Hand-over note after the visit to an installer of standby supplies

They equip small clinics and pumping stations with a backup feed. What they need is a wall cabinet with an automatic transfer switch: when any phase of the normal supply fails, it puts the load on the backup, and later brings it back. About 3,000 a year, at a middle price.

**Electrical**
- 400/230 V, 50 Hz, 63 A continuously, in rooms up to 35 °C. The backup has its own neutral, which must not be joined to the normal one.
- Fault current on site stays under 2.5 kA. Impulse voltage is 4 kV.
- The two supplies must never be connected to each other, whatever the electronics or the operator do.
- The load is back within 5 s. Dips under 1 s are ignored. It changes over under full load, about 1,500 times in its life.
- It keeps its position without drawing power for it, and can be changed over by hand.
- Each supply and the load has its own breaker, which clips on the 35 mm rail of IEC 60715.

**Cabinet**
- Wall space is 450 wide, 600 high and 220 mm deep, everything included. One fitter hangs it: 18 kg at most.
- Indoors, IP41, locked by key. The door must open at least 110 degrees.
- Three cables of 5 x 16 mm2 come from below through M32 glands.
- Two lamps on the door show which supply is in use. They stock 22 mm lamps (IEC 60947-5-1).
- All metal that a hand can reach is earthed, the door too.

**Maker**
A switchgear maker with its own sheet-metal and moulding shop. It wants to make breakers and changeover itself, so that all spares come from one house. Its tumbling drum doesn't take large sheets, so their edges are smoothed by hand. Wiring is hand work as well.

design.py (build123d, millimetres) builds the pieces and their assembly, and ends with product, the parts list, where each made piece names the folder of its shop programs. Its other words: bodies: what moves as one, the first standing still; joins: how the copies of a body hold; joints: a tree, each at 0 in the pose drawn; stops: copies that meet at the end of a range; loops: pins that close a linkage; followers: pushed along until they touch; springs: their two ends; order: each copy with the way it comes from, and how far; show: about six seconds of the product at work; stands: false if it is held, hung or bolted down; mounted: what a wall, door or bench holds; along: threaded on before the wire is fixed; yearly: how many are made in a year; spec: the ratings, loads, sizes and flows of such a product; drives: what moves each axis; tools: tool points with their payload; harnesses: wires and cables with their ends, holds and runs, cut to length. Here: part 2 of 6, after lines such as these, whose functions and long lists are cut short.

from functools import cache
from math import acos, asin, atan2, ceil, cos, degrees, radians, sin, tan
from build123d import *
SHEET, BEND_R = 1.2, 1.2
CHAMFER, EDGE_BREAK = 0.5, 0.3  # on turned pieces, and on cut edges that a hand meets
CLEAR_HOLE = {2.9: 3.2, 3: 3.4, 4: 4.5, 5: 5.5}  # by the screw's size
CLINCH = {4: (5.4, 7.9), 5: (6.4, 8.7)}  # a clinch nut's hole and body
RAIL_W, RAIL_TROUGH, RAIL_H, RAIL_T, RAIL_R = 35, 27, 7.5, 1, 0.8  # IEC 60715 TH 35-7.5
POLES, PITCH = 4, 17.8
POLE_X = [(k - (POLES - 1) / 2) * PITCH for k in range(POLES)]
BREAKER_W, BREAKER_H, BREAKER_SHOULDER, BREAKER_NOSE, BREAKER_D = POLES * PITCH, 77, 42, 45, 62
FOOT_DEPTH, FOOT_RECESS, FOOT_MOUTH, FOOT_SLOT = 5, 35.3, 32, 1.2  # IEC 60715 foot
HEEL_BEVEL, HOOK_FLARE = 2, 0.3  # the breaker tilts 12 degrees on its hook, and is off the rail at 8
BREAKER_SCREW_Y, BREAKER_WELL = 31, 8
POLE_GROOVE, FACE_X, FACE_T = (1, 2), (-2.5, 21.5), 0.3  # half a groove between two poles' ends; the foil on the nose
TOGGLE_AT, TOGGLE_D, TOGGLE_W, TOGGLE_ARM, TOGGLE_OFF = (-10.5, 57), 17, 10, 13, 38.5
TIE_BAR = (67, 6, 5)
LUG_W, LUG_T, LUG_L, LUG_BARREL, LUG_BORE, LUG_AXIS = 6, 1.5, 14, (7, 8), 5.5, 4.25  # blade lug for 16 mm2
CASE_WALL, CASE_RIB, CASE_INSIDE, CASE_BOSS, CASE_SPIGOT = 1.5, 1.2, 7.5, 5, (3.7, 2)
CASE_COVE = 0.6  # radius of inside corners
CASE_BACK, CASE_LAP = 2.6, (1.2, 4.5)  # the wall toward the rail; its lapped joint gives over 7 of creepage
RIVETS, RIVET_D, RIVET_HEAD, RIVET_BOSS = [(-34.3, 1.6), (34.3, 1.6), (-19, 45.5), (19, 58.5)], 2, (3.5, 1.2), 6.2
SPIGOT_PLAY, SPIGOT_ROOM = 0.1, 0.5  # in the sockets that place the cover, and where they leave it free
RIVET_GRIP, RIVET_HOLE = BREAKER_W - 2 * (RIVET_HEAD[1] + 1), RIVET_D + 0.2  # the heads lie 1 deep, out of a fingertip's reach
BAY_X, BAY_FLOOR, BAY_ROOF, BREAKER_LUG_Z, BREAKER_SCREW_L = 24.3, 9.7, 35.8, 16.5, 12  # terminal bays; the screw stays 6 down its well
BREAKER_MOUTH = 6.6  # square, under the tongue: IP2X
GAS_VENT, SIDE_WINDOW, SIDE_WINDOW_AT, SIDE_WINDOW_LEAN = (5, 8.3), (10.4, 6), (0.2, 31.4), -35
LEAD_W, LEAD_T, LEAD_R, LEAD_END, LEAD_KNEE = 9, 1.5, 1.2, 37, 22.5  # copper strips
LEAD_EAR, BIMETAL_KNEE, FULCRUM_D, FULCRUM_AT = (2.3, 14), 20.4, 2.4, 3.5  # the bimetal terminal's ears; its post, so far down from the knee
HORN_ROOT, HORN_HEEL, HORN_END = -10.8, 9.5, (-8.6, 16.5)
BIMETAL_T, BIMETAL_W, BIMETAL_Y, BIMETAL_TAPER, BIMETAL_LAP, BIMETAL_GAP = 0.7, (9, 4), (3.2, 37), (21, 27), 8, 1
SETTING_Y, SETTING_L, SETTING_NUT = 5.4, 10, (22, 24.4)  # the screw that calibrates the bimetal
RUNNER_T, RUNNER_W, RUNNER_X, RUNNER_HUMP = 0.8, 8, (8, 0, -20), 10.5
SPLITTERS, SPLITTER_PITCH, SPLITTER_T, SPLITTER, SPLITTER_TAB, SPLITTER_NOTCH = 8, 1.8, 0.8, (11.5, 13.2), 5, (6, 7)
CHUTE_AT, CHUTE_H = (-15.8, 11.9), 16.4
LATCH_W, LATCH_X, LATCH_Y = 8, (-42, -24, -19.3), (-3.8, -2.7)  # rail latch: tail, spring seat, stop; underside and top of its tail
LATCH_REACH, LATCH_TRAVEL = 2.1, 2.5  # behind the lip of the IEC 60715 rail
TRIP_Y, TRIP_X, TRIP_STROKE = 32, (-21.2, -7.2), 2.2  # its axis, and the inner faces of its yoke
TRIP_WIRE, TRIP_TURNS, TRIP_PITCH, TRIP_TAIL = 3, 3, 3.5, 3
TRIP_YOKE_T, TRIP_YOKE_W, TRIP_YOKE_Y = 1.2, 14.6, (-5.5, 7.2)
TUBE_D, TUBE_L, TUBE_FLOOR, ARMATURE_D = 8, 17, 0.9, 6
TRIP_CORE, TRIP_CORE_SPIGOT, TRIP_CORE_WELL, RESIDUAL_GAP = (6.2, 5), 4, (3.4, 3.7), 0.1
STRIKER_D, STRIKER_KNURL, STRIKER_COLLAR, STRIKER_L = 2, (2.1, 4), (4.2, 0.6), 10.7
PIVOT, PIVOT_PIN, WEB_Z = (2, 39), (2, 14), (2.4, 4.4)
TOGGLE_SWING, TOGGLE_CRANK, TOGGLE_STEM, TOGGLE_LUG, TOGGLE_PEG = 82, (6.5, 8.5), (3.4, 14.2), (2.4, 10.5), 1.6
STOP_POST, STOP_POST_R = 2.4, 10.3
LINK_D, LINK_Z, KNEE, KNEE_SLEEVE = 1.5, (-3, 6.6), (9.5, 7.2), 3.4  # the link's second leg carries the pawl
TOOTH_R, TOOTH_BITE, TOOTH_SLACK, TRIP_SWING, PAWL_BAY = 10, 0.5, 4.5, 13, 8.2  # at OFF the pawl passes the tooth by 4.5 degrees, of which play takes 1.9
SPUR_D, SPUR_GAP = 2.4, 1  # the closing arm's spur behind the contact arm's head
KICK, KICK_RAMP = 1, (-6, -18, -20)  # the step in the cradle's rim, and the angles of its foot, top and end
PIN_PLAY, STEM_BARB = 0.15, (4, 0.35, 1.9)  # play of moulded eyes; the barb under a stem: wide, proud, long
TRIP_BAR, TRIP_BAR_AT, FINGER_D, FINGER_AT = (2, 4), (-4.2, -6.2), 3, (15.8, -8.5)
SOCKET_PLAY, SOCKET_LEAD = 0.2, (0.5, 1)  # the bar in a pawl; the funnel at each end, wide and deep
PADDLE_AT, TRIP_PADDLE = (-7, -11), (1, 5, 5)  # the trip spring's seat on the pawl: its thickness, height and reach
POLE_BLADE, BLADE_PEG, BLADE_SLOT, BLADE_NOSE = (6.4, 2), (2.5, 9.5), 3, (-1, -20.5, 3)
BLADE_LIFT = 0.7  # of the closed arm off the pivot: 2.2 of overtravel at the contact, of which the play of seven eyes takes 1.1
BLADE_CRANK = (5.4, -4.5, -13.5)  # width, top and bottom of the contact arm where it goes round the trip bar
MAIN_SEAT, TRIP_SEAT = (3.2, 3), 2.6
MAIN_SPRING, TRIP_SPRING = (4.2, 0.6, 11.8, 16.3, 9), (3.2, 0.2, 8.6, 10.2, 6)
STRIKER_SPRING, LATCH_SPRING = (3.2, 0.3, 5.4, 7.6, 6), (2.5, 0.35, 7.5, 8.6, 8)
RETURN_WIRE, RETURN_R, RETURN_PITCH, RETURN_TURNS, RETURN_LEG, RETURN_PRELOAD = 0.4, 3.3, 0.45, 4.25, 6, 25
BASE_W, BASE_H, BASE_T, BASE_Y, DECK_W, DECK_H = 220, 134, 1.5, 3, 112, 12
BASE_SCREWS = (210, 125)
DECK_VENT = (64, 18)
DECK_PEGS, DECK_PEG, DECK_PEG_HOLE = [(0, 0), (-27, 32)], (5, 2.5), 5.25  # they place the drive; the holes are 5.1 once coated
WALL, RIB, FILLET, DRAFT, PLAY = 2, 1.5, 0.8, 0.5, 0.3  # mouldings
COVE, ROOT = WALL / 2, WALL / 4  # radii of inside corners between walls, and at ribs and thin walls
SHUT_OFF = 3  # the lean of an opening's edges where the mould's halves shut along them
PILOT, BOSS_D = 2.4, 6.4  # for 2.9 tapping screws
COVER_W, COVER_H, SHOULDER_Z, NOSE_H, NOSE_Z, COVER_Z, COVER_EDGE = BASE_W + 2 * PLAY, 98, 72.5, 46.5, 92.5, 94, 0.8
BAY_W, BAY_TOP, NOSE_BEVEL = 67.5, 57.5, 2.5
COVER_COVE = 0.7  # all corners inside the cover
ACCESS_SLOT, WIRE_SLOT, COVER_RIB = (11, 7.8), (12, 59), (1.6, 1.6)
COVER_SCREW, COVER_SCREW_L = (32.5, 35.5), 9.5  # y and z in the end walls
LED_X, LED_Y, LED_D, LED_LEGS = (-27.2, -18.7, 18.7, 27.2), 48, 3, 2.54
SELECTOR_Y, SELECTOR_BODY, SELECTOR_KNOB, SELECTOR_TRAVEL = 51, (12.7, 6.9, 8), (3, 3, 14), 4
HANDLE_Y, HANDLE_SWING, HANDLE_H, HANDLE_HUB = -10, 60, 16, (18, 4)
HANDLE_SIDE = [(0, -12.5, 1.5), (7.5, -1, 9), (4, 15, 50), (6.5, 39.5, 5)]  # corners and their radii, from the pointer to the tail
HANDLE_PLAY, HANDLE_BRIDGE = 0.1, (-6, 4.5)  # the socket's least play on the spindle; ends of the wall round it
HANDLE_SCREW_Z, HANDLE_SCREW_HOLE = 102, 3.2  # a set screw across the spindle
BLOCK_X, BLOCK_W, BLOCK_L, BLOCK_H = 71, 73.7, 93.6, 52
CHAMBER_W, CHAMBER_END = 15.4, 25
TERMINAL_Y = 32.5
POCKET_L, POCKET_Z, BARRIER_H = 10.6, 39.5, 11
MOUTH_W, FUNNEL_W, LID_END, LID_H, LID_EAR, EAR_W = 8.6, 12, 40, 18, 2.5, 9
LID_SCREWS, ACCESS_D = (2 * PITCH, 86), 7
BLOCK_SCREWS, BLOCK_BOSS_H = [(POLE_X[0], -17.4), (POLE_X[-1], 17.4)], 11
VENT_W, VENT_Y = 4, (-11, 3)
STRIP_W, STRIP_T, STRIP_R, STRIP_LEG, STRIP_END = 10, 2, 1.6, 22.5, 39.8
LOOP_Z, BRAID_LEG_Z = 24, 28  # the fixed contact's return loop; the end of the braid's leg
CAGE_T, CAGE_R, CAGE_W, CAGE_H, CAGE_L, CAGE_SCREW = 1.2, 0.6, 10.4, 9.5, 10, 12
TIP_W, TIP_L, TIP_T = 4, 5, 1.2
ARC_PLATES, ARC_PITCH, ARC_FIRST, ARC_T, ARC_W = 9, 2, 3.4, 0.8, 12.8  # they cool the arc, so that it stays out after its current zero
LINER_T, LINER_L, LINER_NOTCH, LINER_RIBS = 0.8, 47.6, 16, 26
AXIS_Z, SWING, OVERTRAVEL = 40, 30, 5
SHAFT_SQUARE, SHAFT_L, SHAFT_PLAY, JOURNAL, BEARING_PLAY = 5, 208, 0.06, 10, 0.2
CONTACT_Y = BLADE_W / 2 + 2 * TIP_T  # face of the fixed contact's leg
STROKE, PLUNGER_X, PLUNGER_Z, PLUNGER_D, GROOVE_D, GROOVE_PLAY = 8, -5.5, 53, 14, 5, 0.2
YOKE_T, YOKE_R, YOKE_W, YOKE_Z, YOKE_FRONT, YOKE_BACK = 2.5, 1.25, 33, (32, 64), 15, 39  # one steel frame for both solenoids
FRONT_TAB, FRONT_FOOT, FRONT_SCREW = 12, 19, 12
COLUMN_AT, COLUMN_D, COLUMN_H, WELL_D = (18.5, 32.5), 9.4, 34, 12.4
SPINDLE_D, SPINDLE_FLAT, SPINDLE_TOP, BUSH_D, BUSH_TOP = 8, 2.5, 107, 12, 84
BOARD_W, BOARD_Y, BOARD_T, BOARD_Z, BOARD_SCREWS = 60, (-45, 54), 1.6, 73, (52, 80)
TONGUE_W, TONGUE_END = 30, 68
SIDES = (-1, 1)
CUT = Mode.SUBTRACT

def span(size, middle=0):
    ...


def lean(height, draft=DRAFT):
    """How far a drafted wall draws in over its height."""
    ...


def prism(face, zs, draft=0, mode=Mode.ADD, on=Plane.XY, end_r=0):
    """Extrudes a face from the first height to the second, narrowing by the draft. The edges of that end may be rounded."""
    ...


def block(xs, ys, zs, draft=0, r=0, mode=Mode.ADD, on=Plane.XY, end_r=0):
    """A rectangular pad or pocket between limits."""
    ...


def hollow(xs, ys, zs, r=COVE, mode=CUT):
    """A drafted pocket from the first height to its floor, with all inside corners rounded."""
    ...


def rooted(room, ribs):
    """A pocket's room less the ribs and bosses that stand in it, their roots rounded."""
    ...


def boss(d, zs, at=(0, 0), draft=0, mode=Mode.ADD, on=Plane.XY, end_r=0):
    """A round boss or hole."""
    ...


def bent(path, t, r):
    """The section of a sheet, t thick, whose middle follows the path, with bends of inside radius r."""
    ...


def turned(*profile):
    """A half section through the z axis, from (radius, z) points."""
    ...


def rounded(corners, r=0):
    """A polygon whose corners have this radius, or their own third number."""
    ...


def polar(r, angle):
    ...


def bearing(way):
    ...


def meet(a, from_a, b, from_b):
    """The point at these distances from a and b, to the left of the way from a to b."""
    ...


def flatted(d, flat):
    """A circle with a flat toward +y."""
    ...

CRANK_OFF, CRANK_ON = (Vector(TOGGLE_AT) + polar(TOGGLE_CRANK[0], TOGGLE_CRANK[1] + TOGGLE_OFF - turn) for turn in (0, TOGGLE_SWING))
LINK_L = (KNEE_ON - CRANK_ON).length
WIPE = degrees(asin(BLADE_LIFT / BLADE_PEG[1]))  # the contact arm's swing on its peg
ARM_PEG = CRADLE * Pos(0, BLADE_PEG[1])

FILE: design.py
CONTACT_ARM = ARM_PEG * Rot(0, 0, -WIPE) * Pos(0, -BLADE_PEG[1])
OFF_POST = meet(ARM_PEG.position, (POLE_BLADE[0] + STOP_POST) / 2, TOGGLE_AT, STOP_POST_R)  # stops both the open arm and the toggle
LUG_ASIDE = degrees(asin((TOGGLE_LUG[0] + STOP_POST) / 2 / STOP_POST_R))
LUG_OFF = bearing(OFF_POST - TOGGLE_AT) - LUG_ASIDE
LINK_SOCKET = polar(TOGGLE_CRANK[0], TOGGLE_CRANK[1] + TOGGLE_OFF - LUG_OFF)
ON_POST = Vector(TOGGLE_AT) + polar(STOP_POST_R, LUG_OFF - TOGGLE_SWING - LUG_ASIDE)
RETURN_REACH = RETURN_R + (RETURN_WIRE + TOGGLE_PEG) / 2
RETURN_SPRING = Pos(*TOGGLE_AT, RETURN_WIRE / 2 + PLAY / 2 - CASE_INSIDE) * Rot(0, 0, TOGGLE_CRANK[1] + TOGGLE_OFF + degrees(acos(RETURN_REACH / TOGGLE_CRANK[0])) + 360 * RETURN_TURNS)
WINDOW = Pos(SIDE_WINDOW_AT) * Rot(0, 0, SIDE_WINDOW_LEAN)
TONGUE_Y = BREAKER_LUG_Z + LUG_T + LEAD_T / 2
COIL_LEAD_Y = TRIP_Y - TUBE_D / 2 - TRIP_WIRE - LEAD_T / 2
HORN_X = PIVOT[0] + BLADE_NOSE[0] - BLADE_NOSE[2] - TIP_T
BIMETAL_X = PIVOT[0] + FINGER_AT[0] - FINGER_D / 2 - BIMETAL_GAP
BIMETAL_LEG = Vector(BIMETAL_KNEE, TONGUE_Y), Vector(BIMETAL_X + LEAD_T / 2, BIMETAL_LAP)
FULCRUM = BIMETAL_LEG[0] + Vector(FULCRUM_AT, -(LEAD_T + FULCRUM_D) / 2).rotate(Axis.Z, bearing(BIMETAL_LEG[1] - BIMETAL_LEG[0]))
EAR_X = (BAY_X - 0.08 - LEAD_EAR[0], BAY_X - 0.08)
ARM_SIDE = POLE_BLADE[1] / 2 + 0.1
COLLAR_SEAT = (STRIKER_COLLAR[0] + PLAY, STRIKER_COLLAR[1] - RESIDUAL_GAP)
ARMATURE_L = TUBE_L - TUBE_FLOOR - TRIP_CORE[1] - TRIP_STROKE - RESIDUAL_GAP
TRIP_BAR_L = BREAKER_W - PITCH + 2 * (CASE_INSIDE - 0.5)


def pole_side():
    """A pole's outline. IEC 60715 foot: a fixed hook above the rail, the latch below."""
    recess, hook, end = FOOT_RECESS / 2, FOOT_MOUTH / 2, BREAKER_H / 2
    with BuildSketch() as side:
        Polygon((-end, -FOOT_DEPTH), (BAY_X, -FOOT_DEPTH), (end, HEEL_BEVEL - FOOT_DEPTH), (end, BREAKER_SHOULDER), (-end, BREAKER_SHOULDER), align=None)
        Rectangle(BREAKER_NOSE, BREAKER_D, align=(Align.CENTER, Align.MIN))
        fillet(side.vertices(), FILLET)
        with Locations(TOGGLE_AT):
            Circle(TOGGLE_D / 2)
        Polygon((-recess, -FOOT_DEPTH), (hook, -FOOT_DEPTH), (hook, -FOOT_SLOT - HOOK_FLARE), (recess, -FOOT_SLOT), (recess, 0), (-recess, 0), align=None, mode=CUT)
    return side.face()


def pole_body():
    """Half a pole, solid."""
    with BuildPart() as body:
        prism(pole_side(), (0, -PITCH / 2), DRAFT)
        for way in SIDES:
            block(span(2 * POLE_GROOVE[0], way * BREAKER_H / 2), (-2 * FOOT_DEPTH, BREAKER_D), (-PITCH / 2, POLE_GROOVE[1] - PITCH / 2), DRAFT, mode=CUT)
    return body.part


def side_window(grow=0):
    with BuildSketch() as window:
        SlotOverall(SIDE_WINDOW[0] + grow, SIDE_WINDOW[1] + grow)
    return window.face()


def pole_openings():
    """The ways through a pole's outer wall, for the toggle, the wires, the screwdrivers, the gas and the latch."""
    far, drum, latch = BREAKER_H + BREAKER_D, (TOGGLE_W + PLAY) / 2, (LATCH_W + PLAY) / 2
    lintel, flare = BREAKER_LUG_Z + LUG_T + 0.1, lean(latch, SHUT_OFF) + 0.1
    with BuildPart() as ways:
        boss(TOGGLE_D + 0.4 + 2 * lean(drum, SHUT_OFF), (0, -drum), TOGGLE_AT, SHUT_OFF)
        for side in SIDES:
            block((side * BREAKER_SCREW_Y, side * far), (lintel - BREAKER_MOUTH, lintel + lean(LUG_W / 2, SHUT_OFF)), (0, -BREAKER_MOUTH / 2), SHUT_OFF)
            boss(BREAKER_WELL, (-far, 1 - BAY_ROOF), (side * BREAKER_SCREW_Y, 0), on=Plane.XZ)
        boss(3.2, (SETTING_NUT[0] - 2 * CASE_RIB, far), (SETTING_Y, 0), on=Plane.YZ)
        block((-far, CASE_RIB - BAY_X), GAS_VENT, (0, 1 - SPLITTER[1] / 2), SHUT_OFF, end_r=CASE_COVE)
        for x, over in ((BREAKER_H / 2, LATCH_Y[1]), (FOOT_RECESS / 2, -FOOT_SLOT)):
            block(span(CASE_RIB, -x), (LATCH_Y[0] - flare, over + flare), (0, -latch), SHUT_OFF)
    return ways.part


@cache
def pole_half():
    """What shell and cover share. It lies below the parting."""
    floor, end, recess = -CASE_INSIDE, BREAKER_H / 2, FOOT_RECESS / 2
    roof, nose, top = BREAKER_SHOULDER - CASE_WALL, BREAKER_NOSE / 2 - CASE_WALL, BREAKER_D - CASE_WALL
    yoke_x, yoke_y = (TRIP_X[0] - TRIP_YOKE_T - 0.1, TRIP_X[1] + TRIP_YOKE_T + 0.1), (TRIP_Y + TRIP_YOKE_Y[0] - 0.1, roof)
    chute_x, chute_y = span(SPLITTER[0] + 0.2, CHUTE_AT[0]), span(CHUTE_H + 0.2, CHUTE_AT[1])
    latch_seat = LATCH_X[1] - LATCH_SPRING[2]

    def pocket(xs, ys, deep=CASE_INSIDE):
        block(xs, ys, (0, -deep), DRAFT, mode=CUT)

    def rib(xs, ys, to=0):
        block(xs, ys, (floor, -to), DRAFT)

    with BuildPart() as half:
        add(pole_body())
        chamber = [(-BAY_X, CASE_BACK), (BAY_X, CASE_BACK), (BAY_X, roof), (nose, roof), (nose, top), (TOGGLE_AT[0] + TOGGLE_D / 2 - 1, top),
                   (CRANK_OFF.X, CRANK_OFF.Y + CASE_RIB), (TOGGLE_AT[0], top), (-nose, top), (-nose, roof), (-BAY_X, roof)]
        prism(rounded(chamber, FILLET), (0, floor), DRAFT, CUT, end_r=CASE_COVE)
        boss(TOGGLE_D - 2 * CASE_RIB, (0, floor), TOGGLE_AT, DRAFT, CUT, end_r=CASE_COVE)
        # seats for the magnetic trip, the arc chute, the horn and the setting nut
        rib((-BAY_X - 0.5, yoke_x[1] + CASE_RIB), (yoke_y[0] - CASE_RIB, roof + CASE_RIB), TRIP_PADDLE[2] + 0.5)
        pocket(yoke_x, yoke_y)
        rib((-BAY_X - 0.5, chute_x[1] + CASE_RIB), (CASE_WALL / 2, chute_y[1] + CASE_RIB), SPLITTER[1] / 2)
        pocket(chute_x, chute_y)
        rib((chute_x[0], chute_x[1] - CASE_RIB), (chute_y[1], chute_y[1] + CASE_RIB))
        rib((HORN_X - LEAD_T - CASE_WALL, HORN_X - LEAD_T), (HORN_END[1] + 1, COIL_LEAD_Y - LEAD_T / 2 - LEAD_R))
        rib((SETTING_NUT[0] - CASE_RIB, BAY_X + 0.5), (CASE_WALL / 2, BAY_FLOOR))
        pocket((SETTING_NUT[0] - 0.1, SETTING_NUT[1] + 0.02), span(5.6, SETTING_Y))
        # the bimetal terminal's ear is keyed between a stop and the bay's wall, and its leg bends over a post
        rib((EAR_X[0] - WALL, EAR_X[0]), span(2 * LEAD_T, TONGUE_Y + 0.5), LEAD_W / 2 + 0.1)
        boss(FULCRUM_D + 2 * lean(CASE_INSIDE - LEAD_W / 2), (floor, 0), FULCRUM, DRAFT)
        for side in SIDES:  # terminal bays: cage, tongue and lug
            for ys in ((BAY_FLOOR, BAY_ROOF), (BAY_ROOF + CASE_WALL, roof)):
                hollow(span(POCKET_L, side * BREAKER_SCREW_Y), ys, (0, -CAGE_W / 2 - CAGE_T - 0.2), CASE_COVE)
            pocket((side * (BAY_X - 0.5), side * (LEAD_END + 0.1)), span(LEAD_T + 0.1, TONGUE_Y), LEAD_W / 2 + 0.1)
            pocket((side * (BAY_X - 0.5), side * BREAKER_SCREW_Y), (BREAKER_LUG_Z - 0.2, TONGUE_Y), LUG_W / 2 + 0.2)
        add(pole_openings(), mode=CUT)
        inner, outer = span(POCKET_L, BREAKER_SCREW_Y)
        prism(rounded([(inner, WALL - FOOT_DEPTH), (outer, 0), (outer, GAS_VENT[1]), (inner, GAS_VENT[1])], FILLET), (0, floor), DRAFT, CUT, end_r=CASE_COVE)
        hollow((recess + CASE_WALL, BAY_X), (CASE_WALL - FOOT_DEPTH, 0), (0, floor), CASE_COVE)
        # tunnel of the rail latch, and the pocket of its spring
        under, way = LATCH_Y[0] - 0.1, LATCH_X[1] - LATCH_TRAVEL
        tunnel = [(-end - 1, under), (1 - recess, under), (1 - recess, 0.1 - FOOT_SLOT), (LATCH_X[2], 0.1 - FOOT_SLOT), (LATCH_X[2], 0), (way, 0), (way, LATCH_Y[1] + 0.1), (-end - 1, LATCH_Y[1] + 0.1)]
        prism(rounded(tunnel), (0, -(LATCH_W + PLAY) / 2), DRAFT, CUT)
        pocket((latch_seat, LATCH_X[1]), (LATCH_Y[1], 0), LATCH_SPRING[0] / 2 + 0.1)
        hollow((latch_seat, way), (CASE_RIB, GAS_VENT[0] - CASE_RIB), (0, floor), CASE_COVE)
        for xs in ((POLE_GROOVE[0] + CASE_WALL - end, latch_seat - CASE_WALL), (latch_seat + CASE_RIB, way - CASE_RIB), (way + CASE_RIB, LATCH_X[2] - 0.2)):
            pocket(xs, (CASE_WALL - FOOT_DEPTH, -0.2))
        # bearings, stops and rivet bosses
        for at, to in ((PIVOT, WEB_Z[1]), (TOGGLE_AT, TOGGLE_W / 2)):
            boss(CASE_BOSS, (floor, -to - PLAY / 2), at, DRAFT)
            boss(PIVOT_PIN[0], (0, -PIVOT_PIN[1] / 2 - 0.1), at, mode=CUT)
        for at in (OFF_POST, ON_POST):
            boss(STOP_POST + 2 * lean(CASE_INSIDE), (floor, 0), at, DRAFT)
        for at in RIVETS:
            boss(RIVET_BOSS, (floor, 0), at, DRAFT)
            boss(RIVET_HOLE, (0, -PITCH / 2), at, DRAFT, CUT)
            boss(RIVET_HEAD[0] + PLAY, (-PITCH / 2, (BREAKER_W - RIVET_GRIP - PITCH) / 2), at, mode=CUT)
        prism(WINDOW * side_window(), (-PITCH / 2, floor), mode=CUT)
    return half.part


def make_breaker_shell():
    """Everything is laid into it. Its spigots find the cover and sleeve the rivets."""
    outer, _, long, *_ = MAIN_SPRING
    x, y = PIVOT[0] + MAIN_SEAT[0] + long, PIVOT[1] + MAIN_SEAT[1]
    with BuildPart() as shell:
        add(pole_half())
        block((x - 1.8, x + CASE_RIB), span(outer + 2.2, y), (-CASE_INSIDE, outer / 2), DRAFT)  # seat of the main spring
        block((x, BREAKER_NOSE / 2 - 1), span(CASE_WALL, y + 0.5), (-CASE_INSIDE, 0), DRAFT)
        block((x - 3, x + 0.02), span(outer + 0.2, y), (outer / 2, -outer / 2), DRAFT, mode=CUT)
        block(span(2 * BAY_X - 2), (CASE_BACK - CASE_LAP[0], CASE_BACK), (0, CASE_LAP[1]), DRAFT)
        peg = (RETURN_SPRING * Pos(RETURN_REACH, RETURN_LEG - 1.5)).position
        boss(TOGGLE_PEG, (-CASE_INSIDE, -TOGGLE_W / 2 - PLAY), (peg.X, peg.Y))
        for at in RIVETS:
            boss(CASE_SPIGOT[0], (0, CASE_SPIGOT[1]), at, 2 * DRAFT)
            boss(RIVET_HOLE, (0, CASE_SPIGOT[1]), at, mode=CUT)
    return shell.part

def make_breaker_cover():
    """A close socket beside the mechanism and a slot at the far corner place it; the other two sockets are wide."""
    near, far = RIVETS[2], RIVETS[1]
    close, wide = CASE_SPIGOT[0] + SPIGOT_PLAY, CASE_SPIGOT[0] + SPIGOT_ROOM
    with BuildPart() as cover:
        mirror(pole_half(), Plane.XY)
        block(span(2 * BAY_X - 2 + PLAY), (CASE_BACK - CASE_LAP[0] - 0.1, CASE_BACK + 0.1), (0, CASE_LAP[1] + 0.1), DRAFT, mode=CUT)
        block(span(CASE_RIB, PIVOT[0] + PAWL_BAY), (PIVOT[1] + PADDLE_AT[1], PIVOT[1]), (CASE_INSIDE, WEB_Z[1] + PLAY / 2), DRAFT)  # keeps the pawl on its sleeve
        for at in RIVETS:
            with BuildSketch() as socket, Locations(at):
                if at == far:
                    SlotOverall(wide, close, rotation=bearing(Vector(far) - near))
                else:
                    Circle((close if at == near else wide) / 2)
            prism(socket.face(), (0, CASE_SPIGOT[1] + 0.2), 2 * DRAFT, CUT)
    return cover.part


def make_side_plug():
    """Shuts the trip bar in. Its oversize melts into a shear weld."""
    with BuildPart() as plug:
        prism(side_window(0.2), (0, PITCH / 2 - CASE_INSIDE))
        chamfer(plug.edges().group_by(Axis.Z)[-1], 0.2)
    return plug.part


def make_face_foil():
    with BuildPart() as foil:
        block(span(BREAKER_W - 1), span(FACE_X[1] - FACE_X[0]), (0, FACE_T), r=1)
    return foil.part


def make_rail_latch():
    """The rail's lip pushes it back by its bevel; a screwdriver pulls it by the hook on its tail."""
    (tail, seat, stop), (under, over), tip = LATCH_X, LATCH_Y, LATCH_REACH - RAIL_W / 2
    side = rounded([(tail, under, EDGE_BREAK), (tip - LATCH_TRAVEL, under, EDGE_BREAK), (tip, -FOOT_SLOT - 0.5), (tip, -FOOT_SLOT), (stop, -FOOT_SLOT), (stop, -0.1), (seat, -0.1), (seat, over),
                    (tail + CASE_RIB, over, EDGE_BREAK), (tail + CASE_RIB, -0.1), (tail, -0.1, EDGE_BREAK)])
    with BuildPart() as latch:
        for end in SIDES:
            prism(side, (0, end * LATCH_W / 2), DRAFT)
            block((seat + CASE_RIB, stop - CASE_RIB), (over, -CASE_RIB), (end * LATCH_W / 2, end * CASE_RIB / 2), DRAFT, 0.5, CUT)
    return latch.part


def make_breaker_toggle():
    """A cored drum with its stem, a socket for the link, a peg for the return spring and, toward +x, a lug between the stops."""
    stem, half, web = Plane.XY.rotated((0, 0, TOGGLE_OFF - LUG_OFF)), TOGGLE_W / 2, CASE_WALL / 2
    (wide, proud, long), under, end = STEM_BARB, -TOGGLE_STEM[0] / 2, TOGGLE_STEM[1]
    with BuildSketch() as drum:
        Circle(TOGGLE_D / 2)
        Rectangle(TOGGLE_STEM[0], TOGGLE_LUG[1], rotation=TOGGLE_OFF - LUG_OFF, align=(Align.CENTER, Align.MIN))
        Rectangle(*TOGGLE_LUG[::-1], align=(Align.MIN, Align.CENTER))
        fillet(drum.edges().filter_by(GeomType.LINE).vertices().group_by(SortBy.DISTANCE)[0], CASE_COVE)
    with BuildSketch() as coring:
        Circle(TOGGLE_D / 2 - CASE_WALL)
        with Locations(LINK_SOCKET):
            Circle(LINK_D / 2 + CASE_RIB - lean(half), mode=CUT)
        fillet(coring.vertices().group_by(SortBy.DISTANCE)[-1], FILLET)
        Circle(CASE_BOSS / 2 - lean(half), mode=CUT)
    with BuildPart() as toggle:
        block(span(TOGGLE_STEM[0]), (0, end), span(TOGGLE_W), r=0.4, on=stem)
        prism(rounded([(0, end - long), (under, end - 0.4), (under - proud, end - long + 0.5), (under - proud, end - long)]), span(wide), on=stem)
        for side in SIDES:
            prism(drum.face(), (0, side * half), DRAFT)
            prism(coring.face(), (side * half, side * web), DRAFT, CUT, end_r=CASE_COVE)
        boss(TOGGLE_PEG, (-half, PLAY - CASE_INSIDE), LINK_SOCKET)
        boss(LINK_D + PIN_PLAY, (half, LINK_Z[0] - 0.1), LINK_SOCKET, mode=CUT)
        Hole((PIVOT_PIN[0] + PIN_PLAY) / 2)
    return toggle.part


def make_tie_bar():
    """The barbs of the four stems snap into windows in its lower wall; its open side lies on z = 0."""
    deep = TOGGLE_STEM[1] - TOGGLE_ARM + TIE_BAR[2] / 2
    with BuildPart() as bar:
        block(span(TIE_BAR[0]), span(TIE_BAR[1]), (0, TIE_BAR[2]), DRAFT, 1.2)
        fillet(bar.edges().group_by(Axis.Z)[-1], 1)
        with GridLocations(PITCH, 0, POLES, 1):
            block(span(TOGGLE_W + PLAY), span(TOGGLE_STEM[0]), (0, deep), mode=CUT)
            block(span(STEM_BARB[0] + 2 * PLAY), (-TIE_BAR[1], 0), (deep - STEM_BARB[2] - 0.1, deep), mode=CUT)
        with GridLocations(PITCH, 0, POLES - 1, 1):
            block(span(PITCH - TOGGLE_W - 2 * CASE_RIB), span(TOGGLE_STEM[0]), (0, deep), DRAFT, 0.5, CUT)
    return bar.part


def formed_wire(d, path):
    with BuildPart() as wire:
        with BuildSketch(Plane(path @ 0, z_dir=path % 0)):
            Circle(d / 2)
        sweep(path=path, is_frenet=True)
    return wire.part


def wound_wire(d, radius, pitch, turns, tail):
    """A left-hand coil about z that begins on the x axis, with two level tails."""
    with BuildLine() as path:
        coil = Helix(pitch, pitch * turns, radius, lefthand=True)
        for end, way in ((coil @ 0, -(coil % 0)), (coil @ 1, coil % 1)):
            TangentArc(end, end + polar(tail, bearing(way)), tangent=way)
    return formed_wire(d, path.wire())


def make_return_spring():
    """Brings the toggle back after a trip, so that the pawl catches again."""
    return wound_wire(RETURN_WIRE, RETURN_R, RETURN_PITCH, RETURN_TURNS, RETURN_LEG)


def make_toggle_link():
    low, high = LINK_Z
    with BuildLine(Plane.XZ) as path:
        FilletPolyline((0, low), (0, high), (LINK_L, high), (LINK_L, low), radius=LINK_D)
    return formed_wire(LINK_D, path.wire())


def make_closing_arm():
    """Guides the link's leg round the pivot and carries the pawl on a sleeve; its tail seats the trip spring, and its spur stands behind the contact arm's head."""
    near, far, reach, seat_y = -WEB_Z[0], -WEB_Z[1], Vector(KNEE), PADDLE_AT[1]
    tip = Vector((POLE_BLADE[0] + SPUR_D) / 2 + SPUR_GAP, BLADE_PEG[1])
    with BuildPart() as arm:
        with BuildSketch() as web:
            with Locations(reach / 2):
                SlotCenterToCenter(reach.length, CASE_BOSS, rotation=bearing(reach))
            add(rounded([(0, 0, 0), (0, -2, 0), (TRIP_SEAT, seat_y + 2.5), (TRIP_SEAT, seat_y - 2), (TRIP_SEAT + WALL, seat_y - 2), (TRIP_SEAT + WALL, 2, 0)], 0.5))
            with Locations((TRIP_SEAT, seat_y)):
                RectangleRounded(3, 1.8, 0.5)
        prism(web.face(), (near, far))
        with BuildSketch() as spur:
            SlotCenterPoint((tip + reach) / 2, tip, SPUR_D)
        prism(spur.face(), (far, POLE_BLADE[1] / 2), DRAFT)
        boss(PIVOT_PIN[0] + 2 * CASE_RIB, (near, -ARM_SIDE))
        boss(KNEE_SLEEVE + 0.8, (near, WEB_Z[0] - 0.1), KNEE, DRAFT)
        boss(KNEE_SLEEVE, (0, WEB_Z[1] + 0.2), KNEE)
        Hole((PIVOT_PIN[0] + PIN_PLAY) / 2)
        with Locations(KNEE):
            Hole((LINK_D + PIN_PLAY) / 2)
    return arm.part


def make_trip_pawl():
    """Its notch bears on the cradle's tooth in line with its eye. It holds the trip bar in a socket, and has a finger for the bimetal and a paddle for its spring."""
    (x, y), (thick, high, reach), rest = PADDLE_AT, TRIP_PADDLE, TOOTH_R + 0.03
    nose, back = TOOTH_R - TOOTH_BITE, KNEE[0] + 3

    def socket(more):
        return [span(size + more, at) for size, at in zip(TRIP_BAR, TRIP_BAR_AT)]

    with BuildPart() as pawl:
        with BuildSketch() as web:
            add(rounded([(nose, KNEE[1], 0), (nose, 0, 0), (rest, 0, 0), (rest, -KICK, 0), (rest + 2 * KICK, -PAWL_BAY, 3), (x, -PAWL_BAY, 0.5), (x, y - high / 2, 0),
                         (FINGER_AT[0] + 1.7, FINGER_AT[1] - 1.7), (FINGER_AT[0] + 1.7, FINGER_AT[1] + 0.6), (back, 0), (back - 0.5, KNEE[1], 0)], 1.5))
            with Locations(KNEE):
                Circle(KNEE_SLEEVE / 2 + CASE_RIB)
        prism(web.face(), WEB_Z)
        block((x, x + 2 * thick), span(high, y), (WEB_Z[0], -reach), DRAFT)
        block((x + thick, x + 3 * thick), span(TRIP_SPRING[0] + 0.2, y), (-reach, WEB_Z[0]), DRAFT, mode=CUT)
        boss(FINGER_D, (WEB_Z[0], -WEB_Z[0]), FINGER_AT, DRAFT)
        block(*socket(2 * CASE_RIB), (WEB_Z[0], CASE_INSIDE - 0.5), r=FILLET)
        block(*socket(SOCKET_PLAY), (0, CASE_INSIDE), mode=CUT)
        for mouth, way in ((WEB_Z[0], 1), (CASE_INSIDE - 0.5, -1)):
            block(*socket(SOCKET_PLAY + 2 * SOCKET_LEAD[0]), (mouth, mouth + way * SOCKET_LEAD[1]), degrees(atan2(*SOCKET_LEAD)), mode=CUT)
        boss(KNEE_SLEEVE + PIN_PLAY, WEB_Z, KNEE, mode=CUT)
    return pawl.part


def make_trip_bar():
    with BuildPart() as bar:
        Box(*TRIP_BAR, TRIP_BAR_L)
    return bar.part


def make_cradle():
    """Carries the contact arm on a peg. The face of its tooth lies on the x axis. As it flies open, a ramp on the rim below
    lifts the pawl by three times the 4 degrees that free it. With the play of eyes and sockets the trip bar passes over half of that
    to the next pawl, whose cradle then does the same."""
    (peg, up), (foot, top, end) = BLADE_PEG, KICK_RAMP
    hub, head = CASE_BOSS / 2 + 0.2, PIVOT_PIN[0] / 2 + CASE_RIB
    with BuildPart() as cradle:
        with BuildSketch() as web:
            Circle(TOOTH_R + KICK)
            Polygon((0, 0), (0, -2 * TOOTH_R), polar(2 * TOOTH_R, top), polar(TOOTH_R + KICK, top), polar(TOOTH_R, foot), align=None, mode=Mode.INTERSECT)
            Circle(TOOTH_R)
            Polygon((0, 0), (0, -hub), polar(TOOTH_R + KICK, end), (2 * TOOTH_R, 0), align=None, mode=Mode.INTERSECT)
            add(rounded([(-hub, -hub), (0, -hub, 0), (TOOTH_R - 2.5, 0, 0), (head, up - hub), (head, up + head, 2), (-hub, up + head)], CASE_BOSS / 2))
        prism(web.face(), WEB_Z)
        for at in ((0, 0), (0, up)):
            boss(PIVOT_PIN[0] + 2, (WEB_Z[0], ARM_SIDE), at)
        boss(peg, (ARM_SIDE, -ARM_SIDE - 0.5), (0, up))
        Hole((PIVOT_PIN[0] + PIN_PLAY) / 2)
    return cradle.part


def make_contact_arm():
    """Hangs on the cradle's peg; the pivot passes through it with play."""
    (wide, thick), (peg, up), (*nose, nose_r), (shank, top, bottom) = POLE_BLADE, BLADE_PEG, BLADE_NOSE, BLADE_CRANK
    with BuildPart() as arm:
        with BuildSketch():
            add(rounded([(-wide / 2, up, 0), (-wide / 2, top + 3), (0, top), (0, bottom), (-wide / 2, nose[1], 0),
                         (nose[0] + nose_r - 0.5, nose[1] - 1, 0), (shank, bottom), (shank, top + 2), (wide / 2, 1), (wide / 2, up, 0)], thick))
            with Locations(tuple(nose)):
                Circle(nose_r)
            with Locations(CONTACT_ARM.inverse() * Pos(PIVOT) * Pos(MAIN_SEAT)):  # seat and nib of the main spring
                Rectangle(wide / 2, MAIN_SPRING[0] + 0.4, align=(Align.MAX, Align.CENTER))
                RectangleRounded(3, thick, 0.8)
            with Locations((0, up)):
                Circle(wide / 2)
                Circle((peg + PIN_PLAY) / 2, mode=CUT)
            with Locations((BLADE_LIFT - (BLADE_SLOT - PIVOT_PIN[0]) / 2, 0)):
                Circle(BLADE_SLOT / 2, mode=CUT)
        extrude(amount=thick / 2, both=True)
    return arm.part


def bent_strip(path, wide=LEAD_W, t=LEAD_T, r=LEAD_R):
    with BuildPart() as strip:
        extrude(bent(path, t, r), wide / 2, both=True)
    return strip.part


def make_arc_horn():
    """The fixed contact: it takes the coil's end, carries the tip, and leads the arc round its heel to the top of the chute."""
    leg = HORN_X - LEAD_T / 2
    return bent_strip([(HORN_ROOT, COIL_LEAD_Y), (leg, COIL_LEAD_Y), (leg, HORN_HEEL), HORN_END])


def make_coil_terminal():
    return bent_strip([(-LEAD_END, TONGUE_Y), (-LEAD_KNEE, TONGUE_Y), (-LEAD_KNEE, COIL_LEAD_Y), (sum(TRIP_X) - HORN_ROOT, COIL_LEAD_Y)])


def make_bimetal_terminal():
    """Two ears key it in shell and cover. The setting screw springs its leg over the case's post, and so leans the bimetal toward the pawl."""
    knee, ankle = [(p.X, p.Y) for p in BIMETAL_LEG]
    with BuildPart() as terminal:
        add(bent_strip([(LEAD_END, TONGUE_Y), knee, ankle, (ankle[0], BIMETAL_Y[0])]))
        block(EAR_X, span(LEAD_T, TONGUE_Y), span(LEAD_EAR[1]))
    return terminal.part


def make_arc_runner():
    """Takes the arc off the open arm and leads it under the chute, past bimetal and braid."""
    lap, low = BIMETAL_X - BIMETAL_T - RUNNER_T / 2, CASE_BACK + RUNNER_T / 2 + 0.1
    return bent_strip([(lap, BIMETAL_Y[0]), (lap, BIMETAL_LAP), *zip(RUNNER_X, (RUNNER_HUMP, low, low))], RUNNER_W, RUNNER_T, RUNNER_T)


def make_bimetal():
    """Strip of 0.35 microhm m and a specific deflection of 20e-6 a K. 63 A give 3.2 W and bend it 1.25, which takes up the gap and the pawl's play; 1.35 times
    that current lifts the pawls, and 1.27 times in a cabinet that is 20 K warm. Drawn flat; y is its height off the rail."""
    (root, tip), (low, high) = BIMETAL_W, BIMETAL_Y
    side = [(root / 2, low), (root / 2, BIMETAL_TAPER[0]), (tip / 2, BIMETAL_TAPER[1]), (tip / 2, high)]
    with BuildPart() as strip:
        prism(rounded(side + [(-x, y) for x, y in side[::-1]], 0.5), (0, BIMETAL_T))
    return strip.part


def make_splitter_plate():
    (long, wide), (deep, mouth) = SPLITTER, SPLITTER_NOTCH
    side = [(-long / 2, -wide / 2), (long / 2, -wide / 2), (long / 2, -mouth / 2)]
    with BuildPart() as plate:
        prism(rounded([*side, (long / 2 - deep, 0), *[(x, -y) for x, y in side[::-1]]], 0.5), span(SPLITTER_T))
        block(span(SPLITTER_TAB), (wide / 2 - 1, wide / 2 + LINER_T), span(SPLITTER_T), r=EDGE_BREAK)
        mirror(about=Plane.XZ)
    return plate.part


def make_chute_cheek():
    with BuildPart() as cheek:
        with BuildSketch():
            RectangleRounded(SPLITTER[0], CHUTE_H, 0.5)
            with GridLocations(0, SPLITTER_PITCH, 1, SPLITTERS):
                Rectangle(SPLITTER_TAB - 0.04, SPLITTER_T - 0.04, mode=CUT)
        extrude(amount=LINER_T / 2, both=True)
    return cheek.part


def make_trip_coil():
    return wound_wire(TRIP_WIRE, (TUBE_D + TRIP_WIRE) / 2, TRIP_PITCH, TRIP_TURNS, TRIP_TAIL)


def make_trip_yoke():
    """A U over the coil; the former passes through one leg, the core's spigot through the other."""
    rear, front, (low, high) = TRIP_X[0] - TRIP_YOKE_T / 2, TRIP_X[1] + TRIP_YOKE_T / 2, TRIP_YOKE_Y
    with BuildPart() as yoke:
        add(bent_strip([(rear, low), (rear, high + TRIP_YOKE_T / 2), (front, high + TRIP_YOKE_T / 2), (front, low)], TRIP_YOKE_W, TRIP_YOKE_T, CAGE_R))
        for x, d in ((rear, TUBE_D), (front, TRIP_CORE_SPIGOT)):
            boss(d + 0.1, span(2 * TRIP_YOKE_T, x), mode=CUT, on=Plane.YZ)
    return yoke.part


def make_coil_former():
    with BuildPart() as former:
        boss(TUBE_D - 0.05, (0, TUBE_L))
        boss(ARMATURE_D + PIN_PLAY + 2 * lean(TUBE_L - TUBE_FLOOR), (TUBE_L, TUBE_FLOOR), draft=DRAFT, mode=CUT)
    return former.part


def make_trip_core():
    """Its shoulder lies on z = 0, against the yoke. The striker's brass collar lands in it before the armature can stick."""
    (d, long), (well, deep) = TRIP_CORE, TRIP_CORE_WELL
    with BuildPart() as core:
        boss(d, (-long, 0))
        chamfer(core.edges().sort_by(Axis.Z)[0], 0.2)
        boss(TRIP_CORE_SPIGOT, (0, TRIP_YOKE_T))
        boss(well, (-long, deep - long), mode=CUT)
        boss(COLLAR_SEAT[0], (-long, COLLAR_SEAT[1] - long), mode=CUT)
        Hole(STRIKER_D / 2 + 0.1)
    return core.part


def make_armature():
    with BuildPart() as armature:
        boss(ARMATURE_D, (-ARMATURE_L, 0))
        chamfer(armature.edges().filter_by(GeomType.CIRCLE), EDGE_BREAK)
        Hole(STRIKER_D / 2)
    return armature.part


STRIKER_PROFILE = [(0, -STRIKER_KNURL[1]), (STRIKER_KNURL[0] / 2 - EDGE_BREAK, -STRIKER_KNURL[1]), (STRIKER_KNURL[0] / 2, EDGE_BREAK - STRIKER_KNURL[1]), (STRIKER_KNURL[0] / 2, 0),
                   (STRIKER_COLLAR[0] / 2, 0), (STRIKER_COLLAR[0] / 2, STRIKER_COLLAR[1]), (STRIKER_D / 2, STRIKER_COLLAR[1]),
                   (STRIKER_D / 2, STRIKER_L - CHAMFER), (STRIKER_D / 2 - CHAMFER, STRIKER_L), (0, STRIKER_L)]


def make_striker():
    """Brass, so that it doesn't bridge the magnet's gap; its knurled end sits in the armature."""
    with BuildPart() as striker:
        revolve(turned(*STRIKER_PROFILE), Axis.Z)
    return striker.part


def make_main_spring():
    return coil_spring(*MAIN_SPRING[:3])


def make_trip_spring():
    return coil_spring(*TRIP_SPRING[:3])


def make_striker_spring():
    return coil_spring(*STRIKER_SPRING[:3])


def make_latch_spring():
    return coil_spring(*LATCH_SPRING[:3])


# ---------------------------------------------------------------- transfer switch: base, cover, handle

DECK_SCREWS = [(side * (x - BLOCK_X), side * y) for side in (1, -1) for x, y in BLOCK_SCREWS]
COLUMNS = [(COLUMN_AT[0], side * COLUMN_AT[1]) for side in SIDES]
FRAME_SCREWS = [(PLUNGER_X, side * (YOKE_FRONT + FRONT_SCREW)) for side in SIDES]


def make_switch_base():
    """A hat section; the deck's face lies on z = 0."""
    web, low, high = (DECK_W - BASE_T) / 2, BASE_T / 2 - DECK_H, -BASE_T / 2
    path = [(-BASE_H / 2, low), (-web, low), (-web, high), (web, high), (web, low), (BASE_H / 2, low)]
    with BuildPart() as base:
        extrude(Plane.YZ * bent([(y + BASE_Y, z) for y, z in path], BASE_T, BEND_R), BASE_W / 2, both=True)
        with BuildSketch():
            with Locations((0, BASE_Y)), GridLocations(*BASE_SCREWS, 2, 2):
                Circle(CLEAR_HOLE[4] / 2)
            with Locations(*FRAME_SCREWS):
                Circle(CLEAR_HOLE[4] / 2)
            with Locations(*DECK_SCREWS):
                Circle(CLEAR_HOLE[2.9] / 2)
            with Locations(*COLUMNS):
                Circle(CLINCH[4][0] / 2)
            with Locations(*DECK_PEGS):
                Circle(DECK_PEG_HOLE / 2)
            with Locations(*[(-side * BLOCK_X, side * sum(VENT_Y) / 2) for side in SIDES]):
                RectangleRounded(*DECK_VENT, 3)
        extrude(amount=-DECK_H, mode=CUT)
    return base.part


def cover_body():
    """Wings, bevelled nose and raised middle bay."""
    with BuildPart() as body:
        block(span(COVER_W), span(COVER_H), (0, SHOULDER_Z), DRAFT)
        block(span(COVER_W), span(NOSE_H), (0, NOSE_Z), DRAFT)
        chamfer(body.edges().group_by(Axis.Z)[-1].filter_by(Axis.X), NOSE_BEVEL)
        fillet(body.edges().group_by(Axis.Z)[-1], COVER_EDGE)
        block(span(BAY_W), (-COVER_H / 2, BAY_TOP), (0, COVER_Z), DRAFT, end_r=COVER_EDGE)
        fillet(body.edges().filter_by(Edge.is_interior), ROOT)
    return body.part


def cover_hollow():
    with BuildPart() as inside:
        block(span(COVER_W - 2 * WALL), span(COVER_H - 2 * WALL), (0, SHOULDER_Z - WALL), DRAFT)
        block(span(COVER_W - 2 * WALL), span(NOSE_H - 2 * WALL), (0, NOSE_Z - WALL), DRAFT)
        chamfer(inside.edges().group_by(Axis.Z)[-1].filter_by(Axis.X), NOSE_BEVEL - WALL / 2)
        block(span(BAY_W - 2 * WALL), (WALL - COVER_H / 2, BAY_TOP - WALL), (0, COVER_Z - WALL), DRAFT)
        fillet(inside.edges().filter_by_position(Axis.Z, WALL, COVER_Z), COVER_COVE)
    return inside.part


def make_switch_cover():
    body, edge = cover_body(), COVER_H / 2 - 1
    with BuildPart() as barriers, Locations(*[(side * (BLOCK_X + x + PITCH / 2), 0) for side in SIDES for x in POLE_X]):  # between the wires
        for end in SIDES:
            block(span(COVER_RIB[0] + 1), (end * (edge - 0.5), end * (edge + 1 + COVER_RIB[1])), (0, SHOULDER_Z - WALL), DRAFT)
    with BuildPart() as cover:
        add([body, barriers.part])
        fillet(new_edges(body, barriers.part, combined=cover.part), ROOT)
        add(cover_hollow(), mode=CUT)
        with GridLocations(2 * BLOCK_X, COVER_H, 2, 2):
            with GridLocations(PITCH, 0, POLES, 1):
                block(span(WIRE_SLOT[0]), span(4 * WALL), (0, WIRE_SLOT[1]), DRAFT, mode=CUT, end_r=COVER_COVE)
        block(span(TONGUE_W + 2), span(4 * WALL, BAY_TOP), (0, BOARD_Z + BOARD_T + PLAY), DRAFT, mode=CUT)
        with BuildSketch(Plane.XY.offset(SHOULDER_Z)):
            with GridLocations(2 * BLOCK_X, 2 * TERMINAL_Y, 2, 2), GridLocations(PITCH, 0, POLES, 1):
                SlotOverall(*ACCESS_SLOT, rotation=90)
        extrude(amount=-WALL, mode=CUT)
        with BuildSketch(Plane.XY.offset(COVER_Z)):
            with Locations(*[(x, LED_Y) for x in LED_X]):
                Circle((LED_D + PLAY) / 2)
            with Locations((0, SELECTOR_Y)):
                Rectangle(SELECTOR_KNOB[0] + SELECTOR_TRAVEL + 2 * PLAY, SELECTOR_KNOB[1] + 1)
            with Locations((0, HANDLE_Y)):
                Circle(SPINDLE_D / 2 + PLAY)
        extrude(amount=-WALL, mode=CUT)
        with Locations(*COVER_SCREWS):
            CounterSinkHole(CLEAR_HOLE[2.9] / 2, 5.6 / 2, WALL + 0.1, 90)
    return cover.part


COVER_FACE = COVER_W / 2 - lean(COVER_SCREW[1])
COVER_SCREWS = [Location((sx * COVER_FACE, sy * COVER_SCREW[0], COVER_SCREW[1]), (0, sx * 90, 0)) for sx in SIDES for sy in SIDES]
COVER_CAPS = [Location((sx * COVER_FACE, sy * COVER_SCREW[0], COVER_SCREW[1]), (0, sx * (90 - DRAFT), 0)) for sx in SIDES for sy in SIDES]  # flat on the drafted wall


def grip(less):
    """The handle's drafted grip, drawn in by so much."""
    corners = HANDLE_SIDE + [(-x, y, r) for x, y, r in HANDLE_SIDE[:0:-1]]
    with BuildPart() as body:
        with BuildSketch() as outline:
            Polygon(*[(x, y) for x, y, _ in corners], align=None)
            for x, y, r in corners:
                fillet(outline.vertices().sort_by_distance((x, y))[0], r)
            if less:
                offset(amount=-less)
        extrude(amount=HANDLE_H - less, taper=2 * DRAFT)
    return body.part


def handle_moulding():
    """A hollow grip on a round foot. It slips over the spindle's flat, and a set screw keeps it on."""
    deep = SPINDLE_TOP - COVER_Z - PLAY
    mouth = HANDLE_PLAY + 2 * lean(deep)
    with BuildPart() as inside:
        add(grip(WALL))
        block(span(HANDLE_HUB[0]), HANDLE_BRIDGE, (HANDLE_H, 0), 2 * DRAFT, mode=CUT)
    pointer, tail = inside.solids().sort_by(Axis.Y)
    with BuildPart() as handle:
        add(grip(0))
        fillet(handle.edges().group_by(Axis.Z)[-1], COVER_EDGE)
        boss(HANDLE_HUB[0], (0, HANDLE_HUB[1]), draft=2 * DRAFT)
        for pocket, r in ((pointer, ROOT), (tail, COVE)):
            add(pocket.fillet(r, pocket.edges().filter_by_position(Axis.Z, WALL, HANDLE_H)), mode=CUT)
        prism(flatted(SPINDLE_D + mouth, SPINDLE_FLAT + mouth / 2), (0, deep), DRAFT, CUT)
    return handle.part


def make_handle():
    with BuildPart() as handle:
        add(handle_moulding())
        boss(HANDLE_SCREW_HOLE, (0, -HANDLE_HUB[0]), (0, HANDLE_SCREW_Z - COVER_Z - PLAY), mode=CUT, on=Plane.YZ)
    return handle.part


# ---------------------------------------------------------------- pole blocks; the fixed contacts lie toward +y

WALL_X = [x - PITCH / 2 for x in POLE_X] + [POLE_X[-1] + PITCH / 2]
STRIP_Z, BEFORE_LEG = BLOCK_H - STRIP_T / 2, STRIP_T / 2 - STRIP_LEG + 0.1
ARC_Y = [ARC_FIRST - k * ARC_PITCH for k in range(ARC_PLATES)]


def arc_chamber():
    """The room of one pole. A buttressed wall backs the fixed contact, and a rib takes the braid terminal's leg."""
    behind = CONTACT_Y + STRIP_T
    with BuildPart() as room:
        hollow(span(CHAMBER_W), span(2 * CHAMBER_END), (BLOCK_H, WALL), mode=Mode.ADD)
    with BuildPart() as ribs:
        block(span(STRIP_W - 2), (behind, behind + WALL), (0, LOOP_Z - 4), DRAFT)
        block(span(WALL), (behind + WALL / 2, CHAMBER_END + WALL), (0, LOOP_Z - 4), DRAFT)
        block(span(WALL), (-CHAMBER_END - WALL, BEFORE_LEG + WALL + 0.5), (0, BRAID_LEG_Z + 4), DRAFT)
    return rooted(room.part, ribs.part)

def make_pole_housing():
    partition = PITCH - CHAMBER_W
    with BuildPart() as housing:
        block(span(BLOCK_W), span(BLOCK_L), (0, BLOCK_H), DRAFT, WALL)
        for end in SIDES:  # hollow under the terminals, with a boss for the cover's screw
            hollow(span(BLOCK_W - 2 * WALL), (end * (CHAMBER_END + RIB), end * (BLOCK_L / 2 - WALL)), (0, POCKET_Z - WALL))
            block((WALL - BLOCK_W / 2, COVER_SCREW_L - RIB - BLOCK_W / 2), span(BOSS_D, end * COVER_SCREW[0]), (POCKET_Z - WALL, COVER_SCREW[1] - BOSS_D / 2), DRAFT)
            boss(PILOT, (-BLOCK_W / 2, COVER_SCREW_L - BLOCK_W / 2), (end * COVER_SCREW[0], COVER_SCREW[1]), DRAFT, CUT, Plane.YZ)
        with GridLocations(PITCH, 0, POLES, 1):
            add(arc_chamber(), mode=CUT)
            block(span(STRIP_W + PLAY), span(2 * STRIP_END + 0.2), (BLOCK_H, BLOCK_H - STRIP_T), mode=CUT)
            for end in SIDES:
                block(span(CHAMBER_W), span(RIB, end * LINER_RIBS / 2), (WALL, WALL + COVE), DRAFT)  # a sill carries the arc liners above the floor's corners
                hollow(span(CHAMBER_W), span(POCKET_L, end * TERMINAL_Y), (BLOCK_H, POCKET_Z))
                block(span(MOUTH_W), (end * TERMINAL_Y, end * BLOCK_L), (BLOCK_H, POCKET_Z), DRAFT, mode=CUT)
                hollow(span(FUNNEL_W), (end * (LID_END + 0.8), end * BLOCK_L), (BLOCK_H, POCKET_Z))
            block(span(VENT_W), VENT_Y, (WALL, 0), DRAFT, FILLET, CUT)
            block(span(STRIP_W + PLAY), (CONTACT_Y, CONTACT_Y + STRIP_T), (WALL, WALL + RIB), mode=CUT)  # the fixed contact's foot stands square, behind a ridge
            block(span(STRIP_W - 2), (CONTACT_Y - 0.1 - RIB, CONTACT_Y - 0.1), (WALL, WALL + RIB))
            block(span(STRIP_W), (BEFORE_LEG - STRIP_T - 0.2, BEFORE_LEG), (BLOCK_H - STRIP_W, BRAID_LEG_Z - PLAY), mode=CUT)  # notch for the braid terminal's leg
        with Locations(*[(x, 0) for x in WALL_X[1:-1]]):  # barriers reach into the lid, for 8 of creepage from cage to cage
            for end in SIDES:
                block(span(partition - 0.2), (end * (CHAMBER_END + 0.2), end * STRIP_END), (BLOCK_H, BLOCK_H + BARRIER_H), DRAFT)
        for at in BLOCK_SCREWS:
            boss(BOSS_D, (WALL, BLOCK_BOSS_H), at, 2 * DRAFT)
            boss(PILOT, (0, BLOCK_BOSS_H - WALL), at, DRAFT, CUT)
        with GridLocations(PITCH, LID_SCREWS[1], POLES - 1, 2):  # for the lid's screws; the middle ones core the wall out
            boss(PILOT, (BLOCK_H, POCKET_Z), draft=DRAFT, mode=CUT)
        bore = JOURNAL + BEARING_PLAY  # open bearings in every wall
        with BuildSketch(Plane.YZ):
            with Locations((0, AXIS_Z)):
                Circle(bore / 2)
                Polygon((-bore / 2, 0), (bore / 2, 0), (bore / 2 + 0.15, BLOCK_H - AXIS_Z), (-bore / 2 - 0.15, BLOCK_H - AXIS_Z), align=None)
        extrude(amount=BLOCK_W, both=True, mode=CUT)
    return housing.part


LID_W = BLOCK_W - 2 * lean(BLOCK_H)
NOTCH_W, NOTCH_H = PITCH - CHAMBER_W + 2 * PLAY, BARRIER_H + 0.2


def notch_mouths():
    """Where the notches for the barriers pass the lid's end walls, they widen toward the seat."""
    with BuildPart() as mouths, Locations(*[(x, 0) for x in WALL_X[1:-1]]):
        for end in SIDES:
            block(span(NOTCH_W + 2 * lean(NOTCH_H, SHUT_OFF)), (end * (LID_END - 2 * WALL), end * (LID_END + lean(NOTCH_H, SHUT_OFF))), (0, NOTCH_H), SHUT_OFF)
    return mouths.part
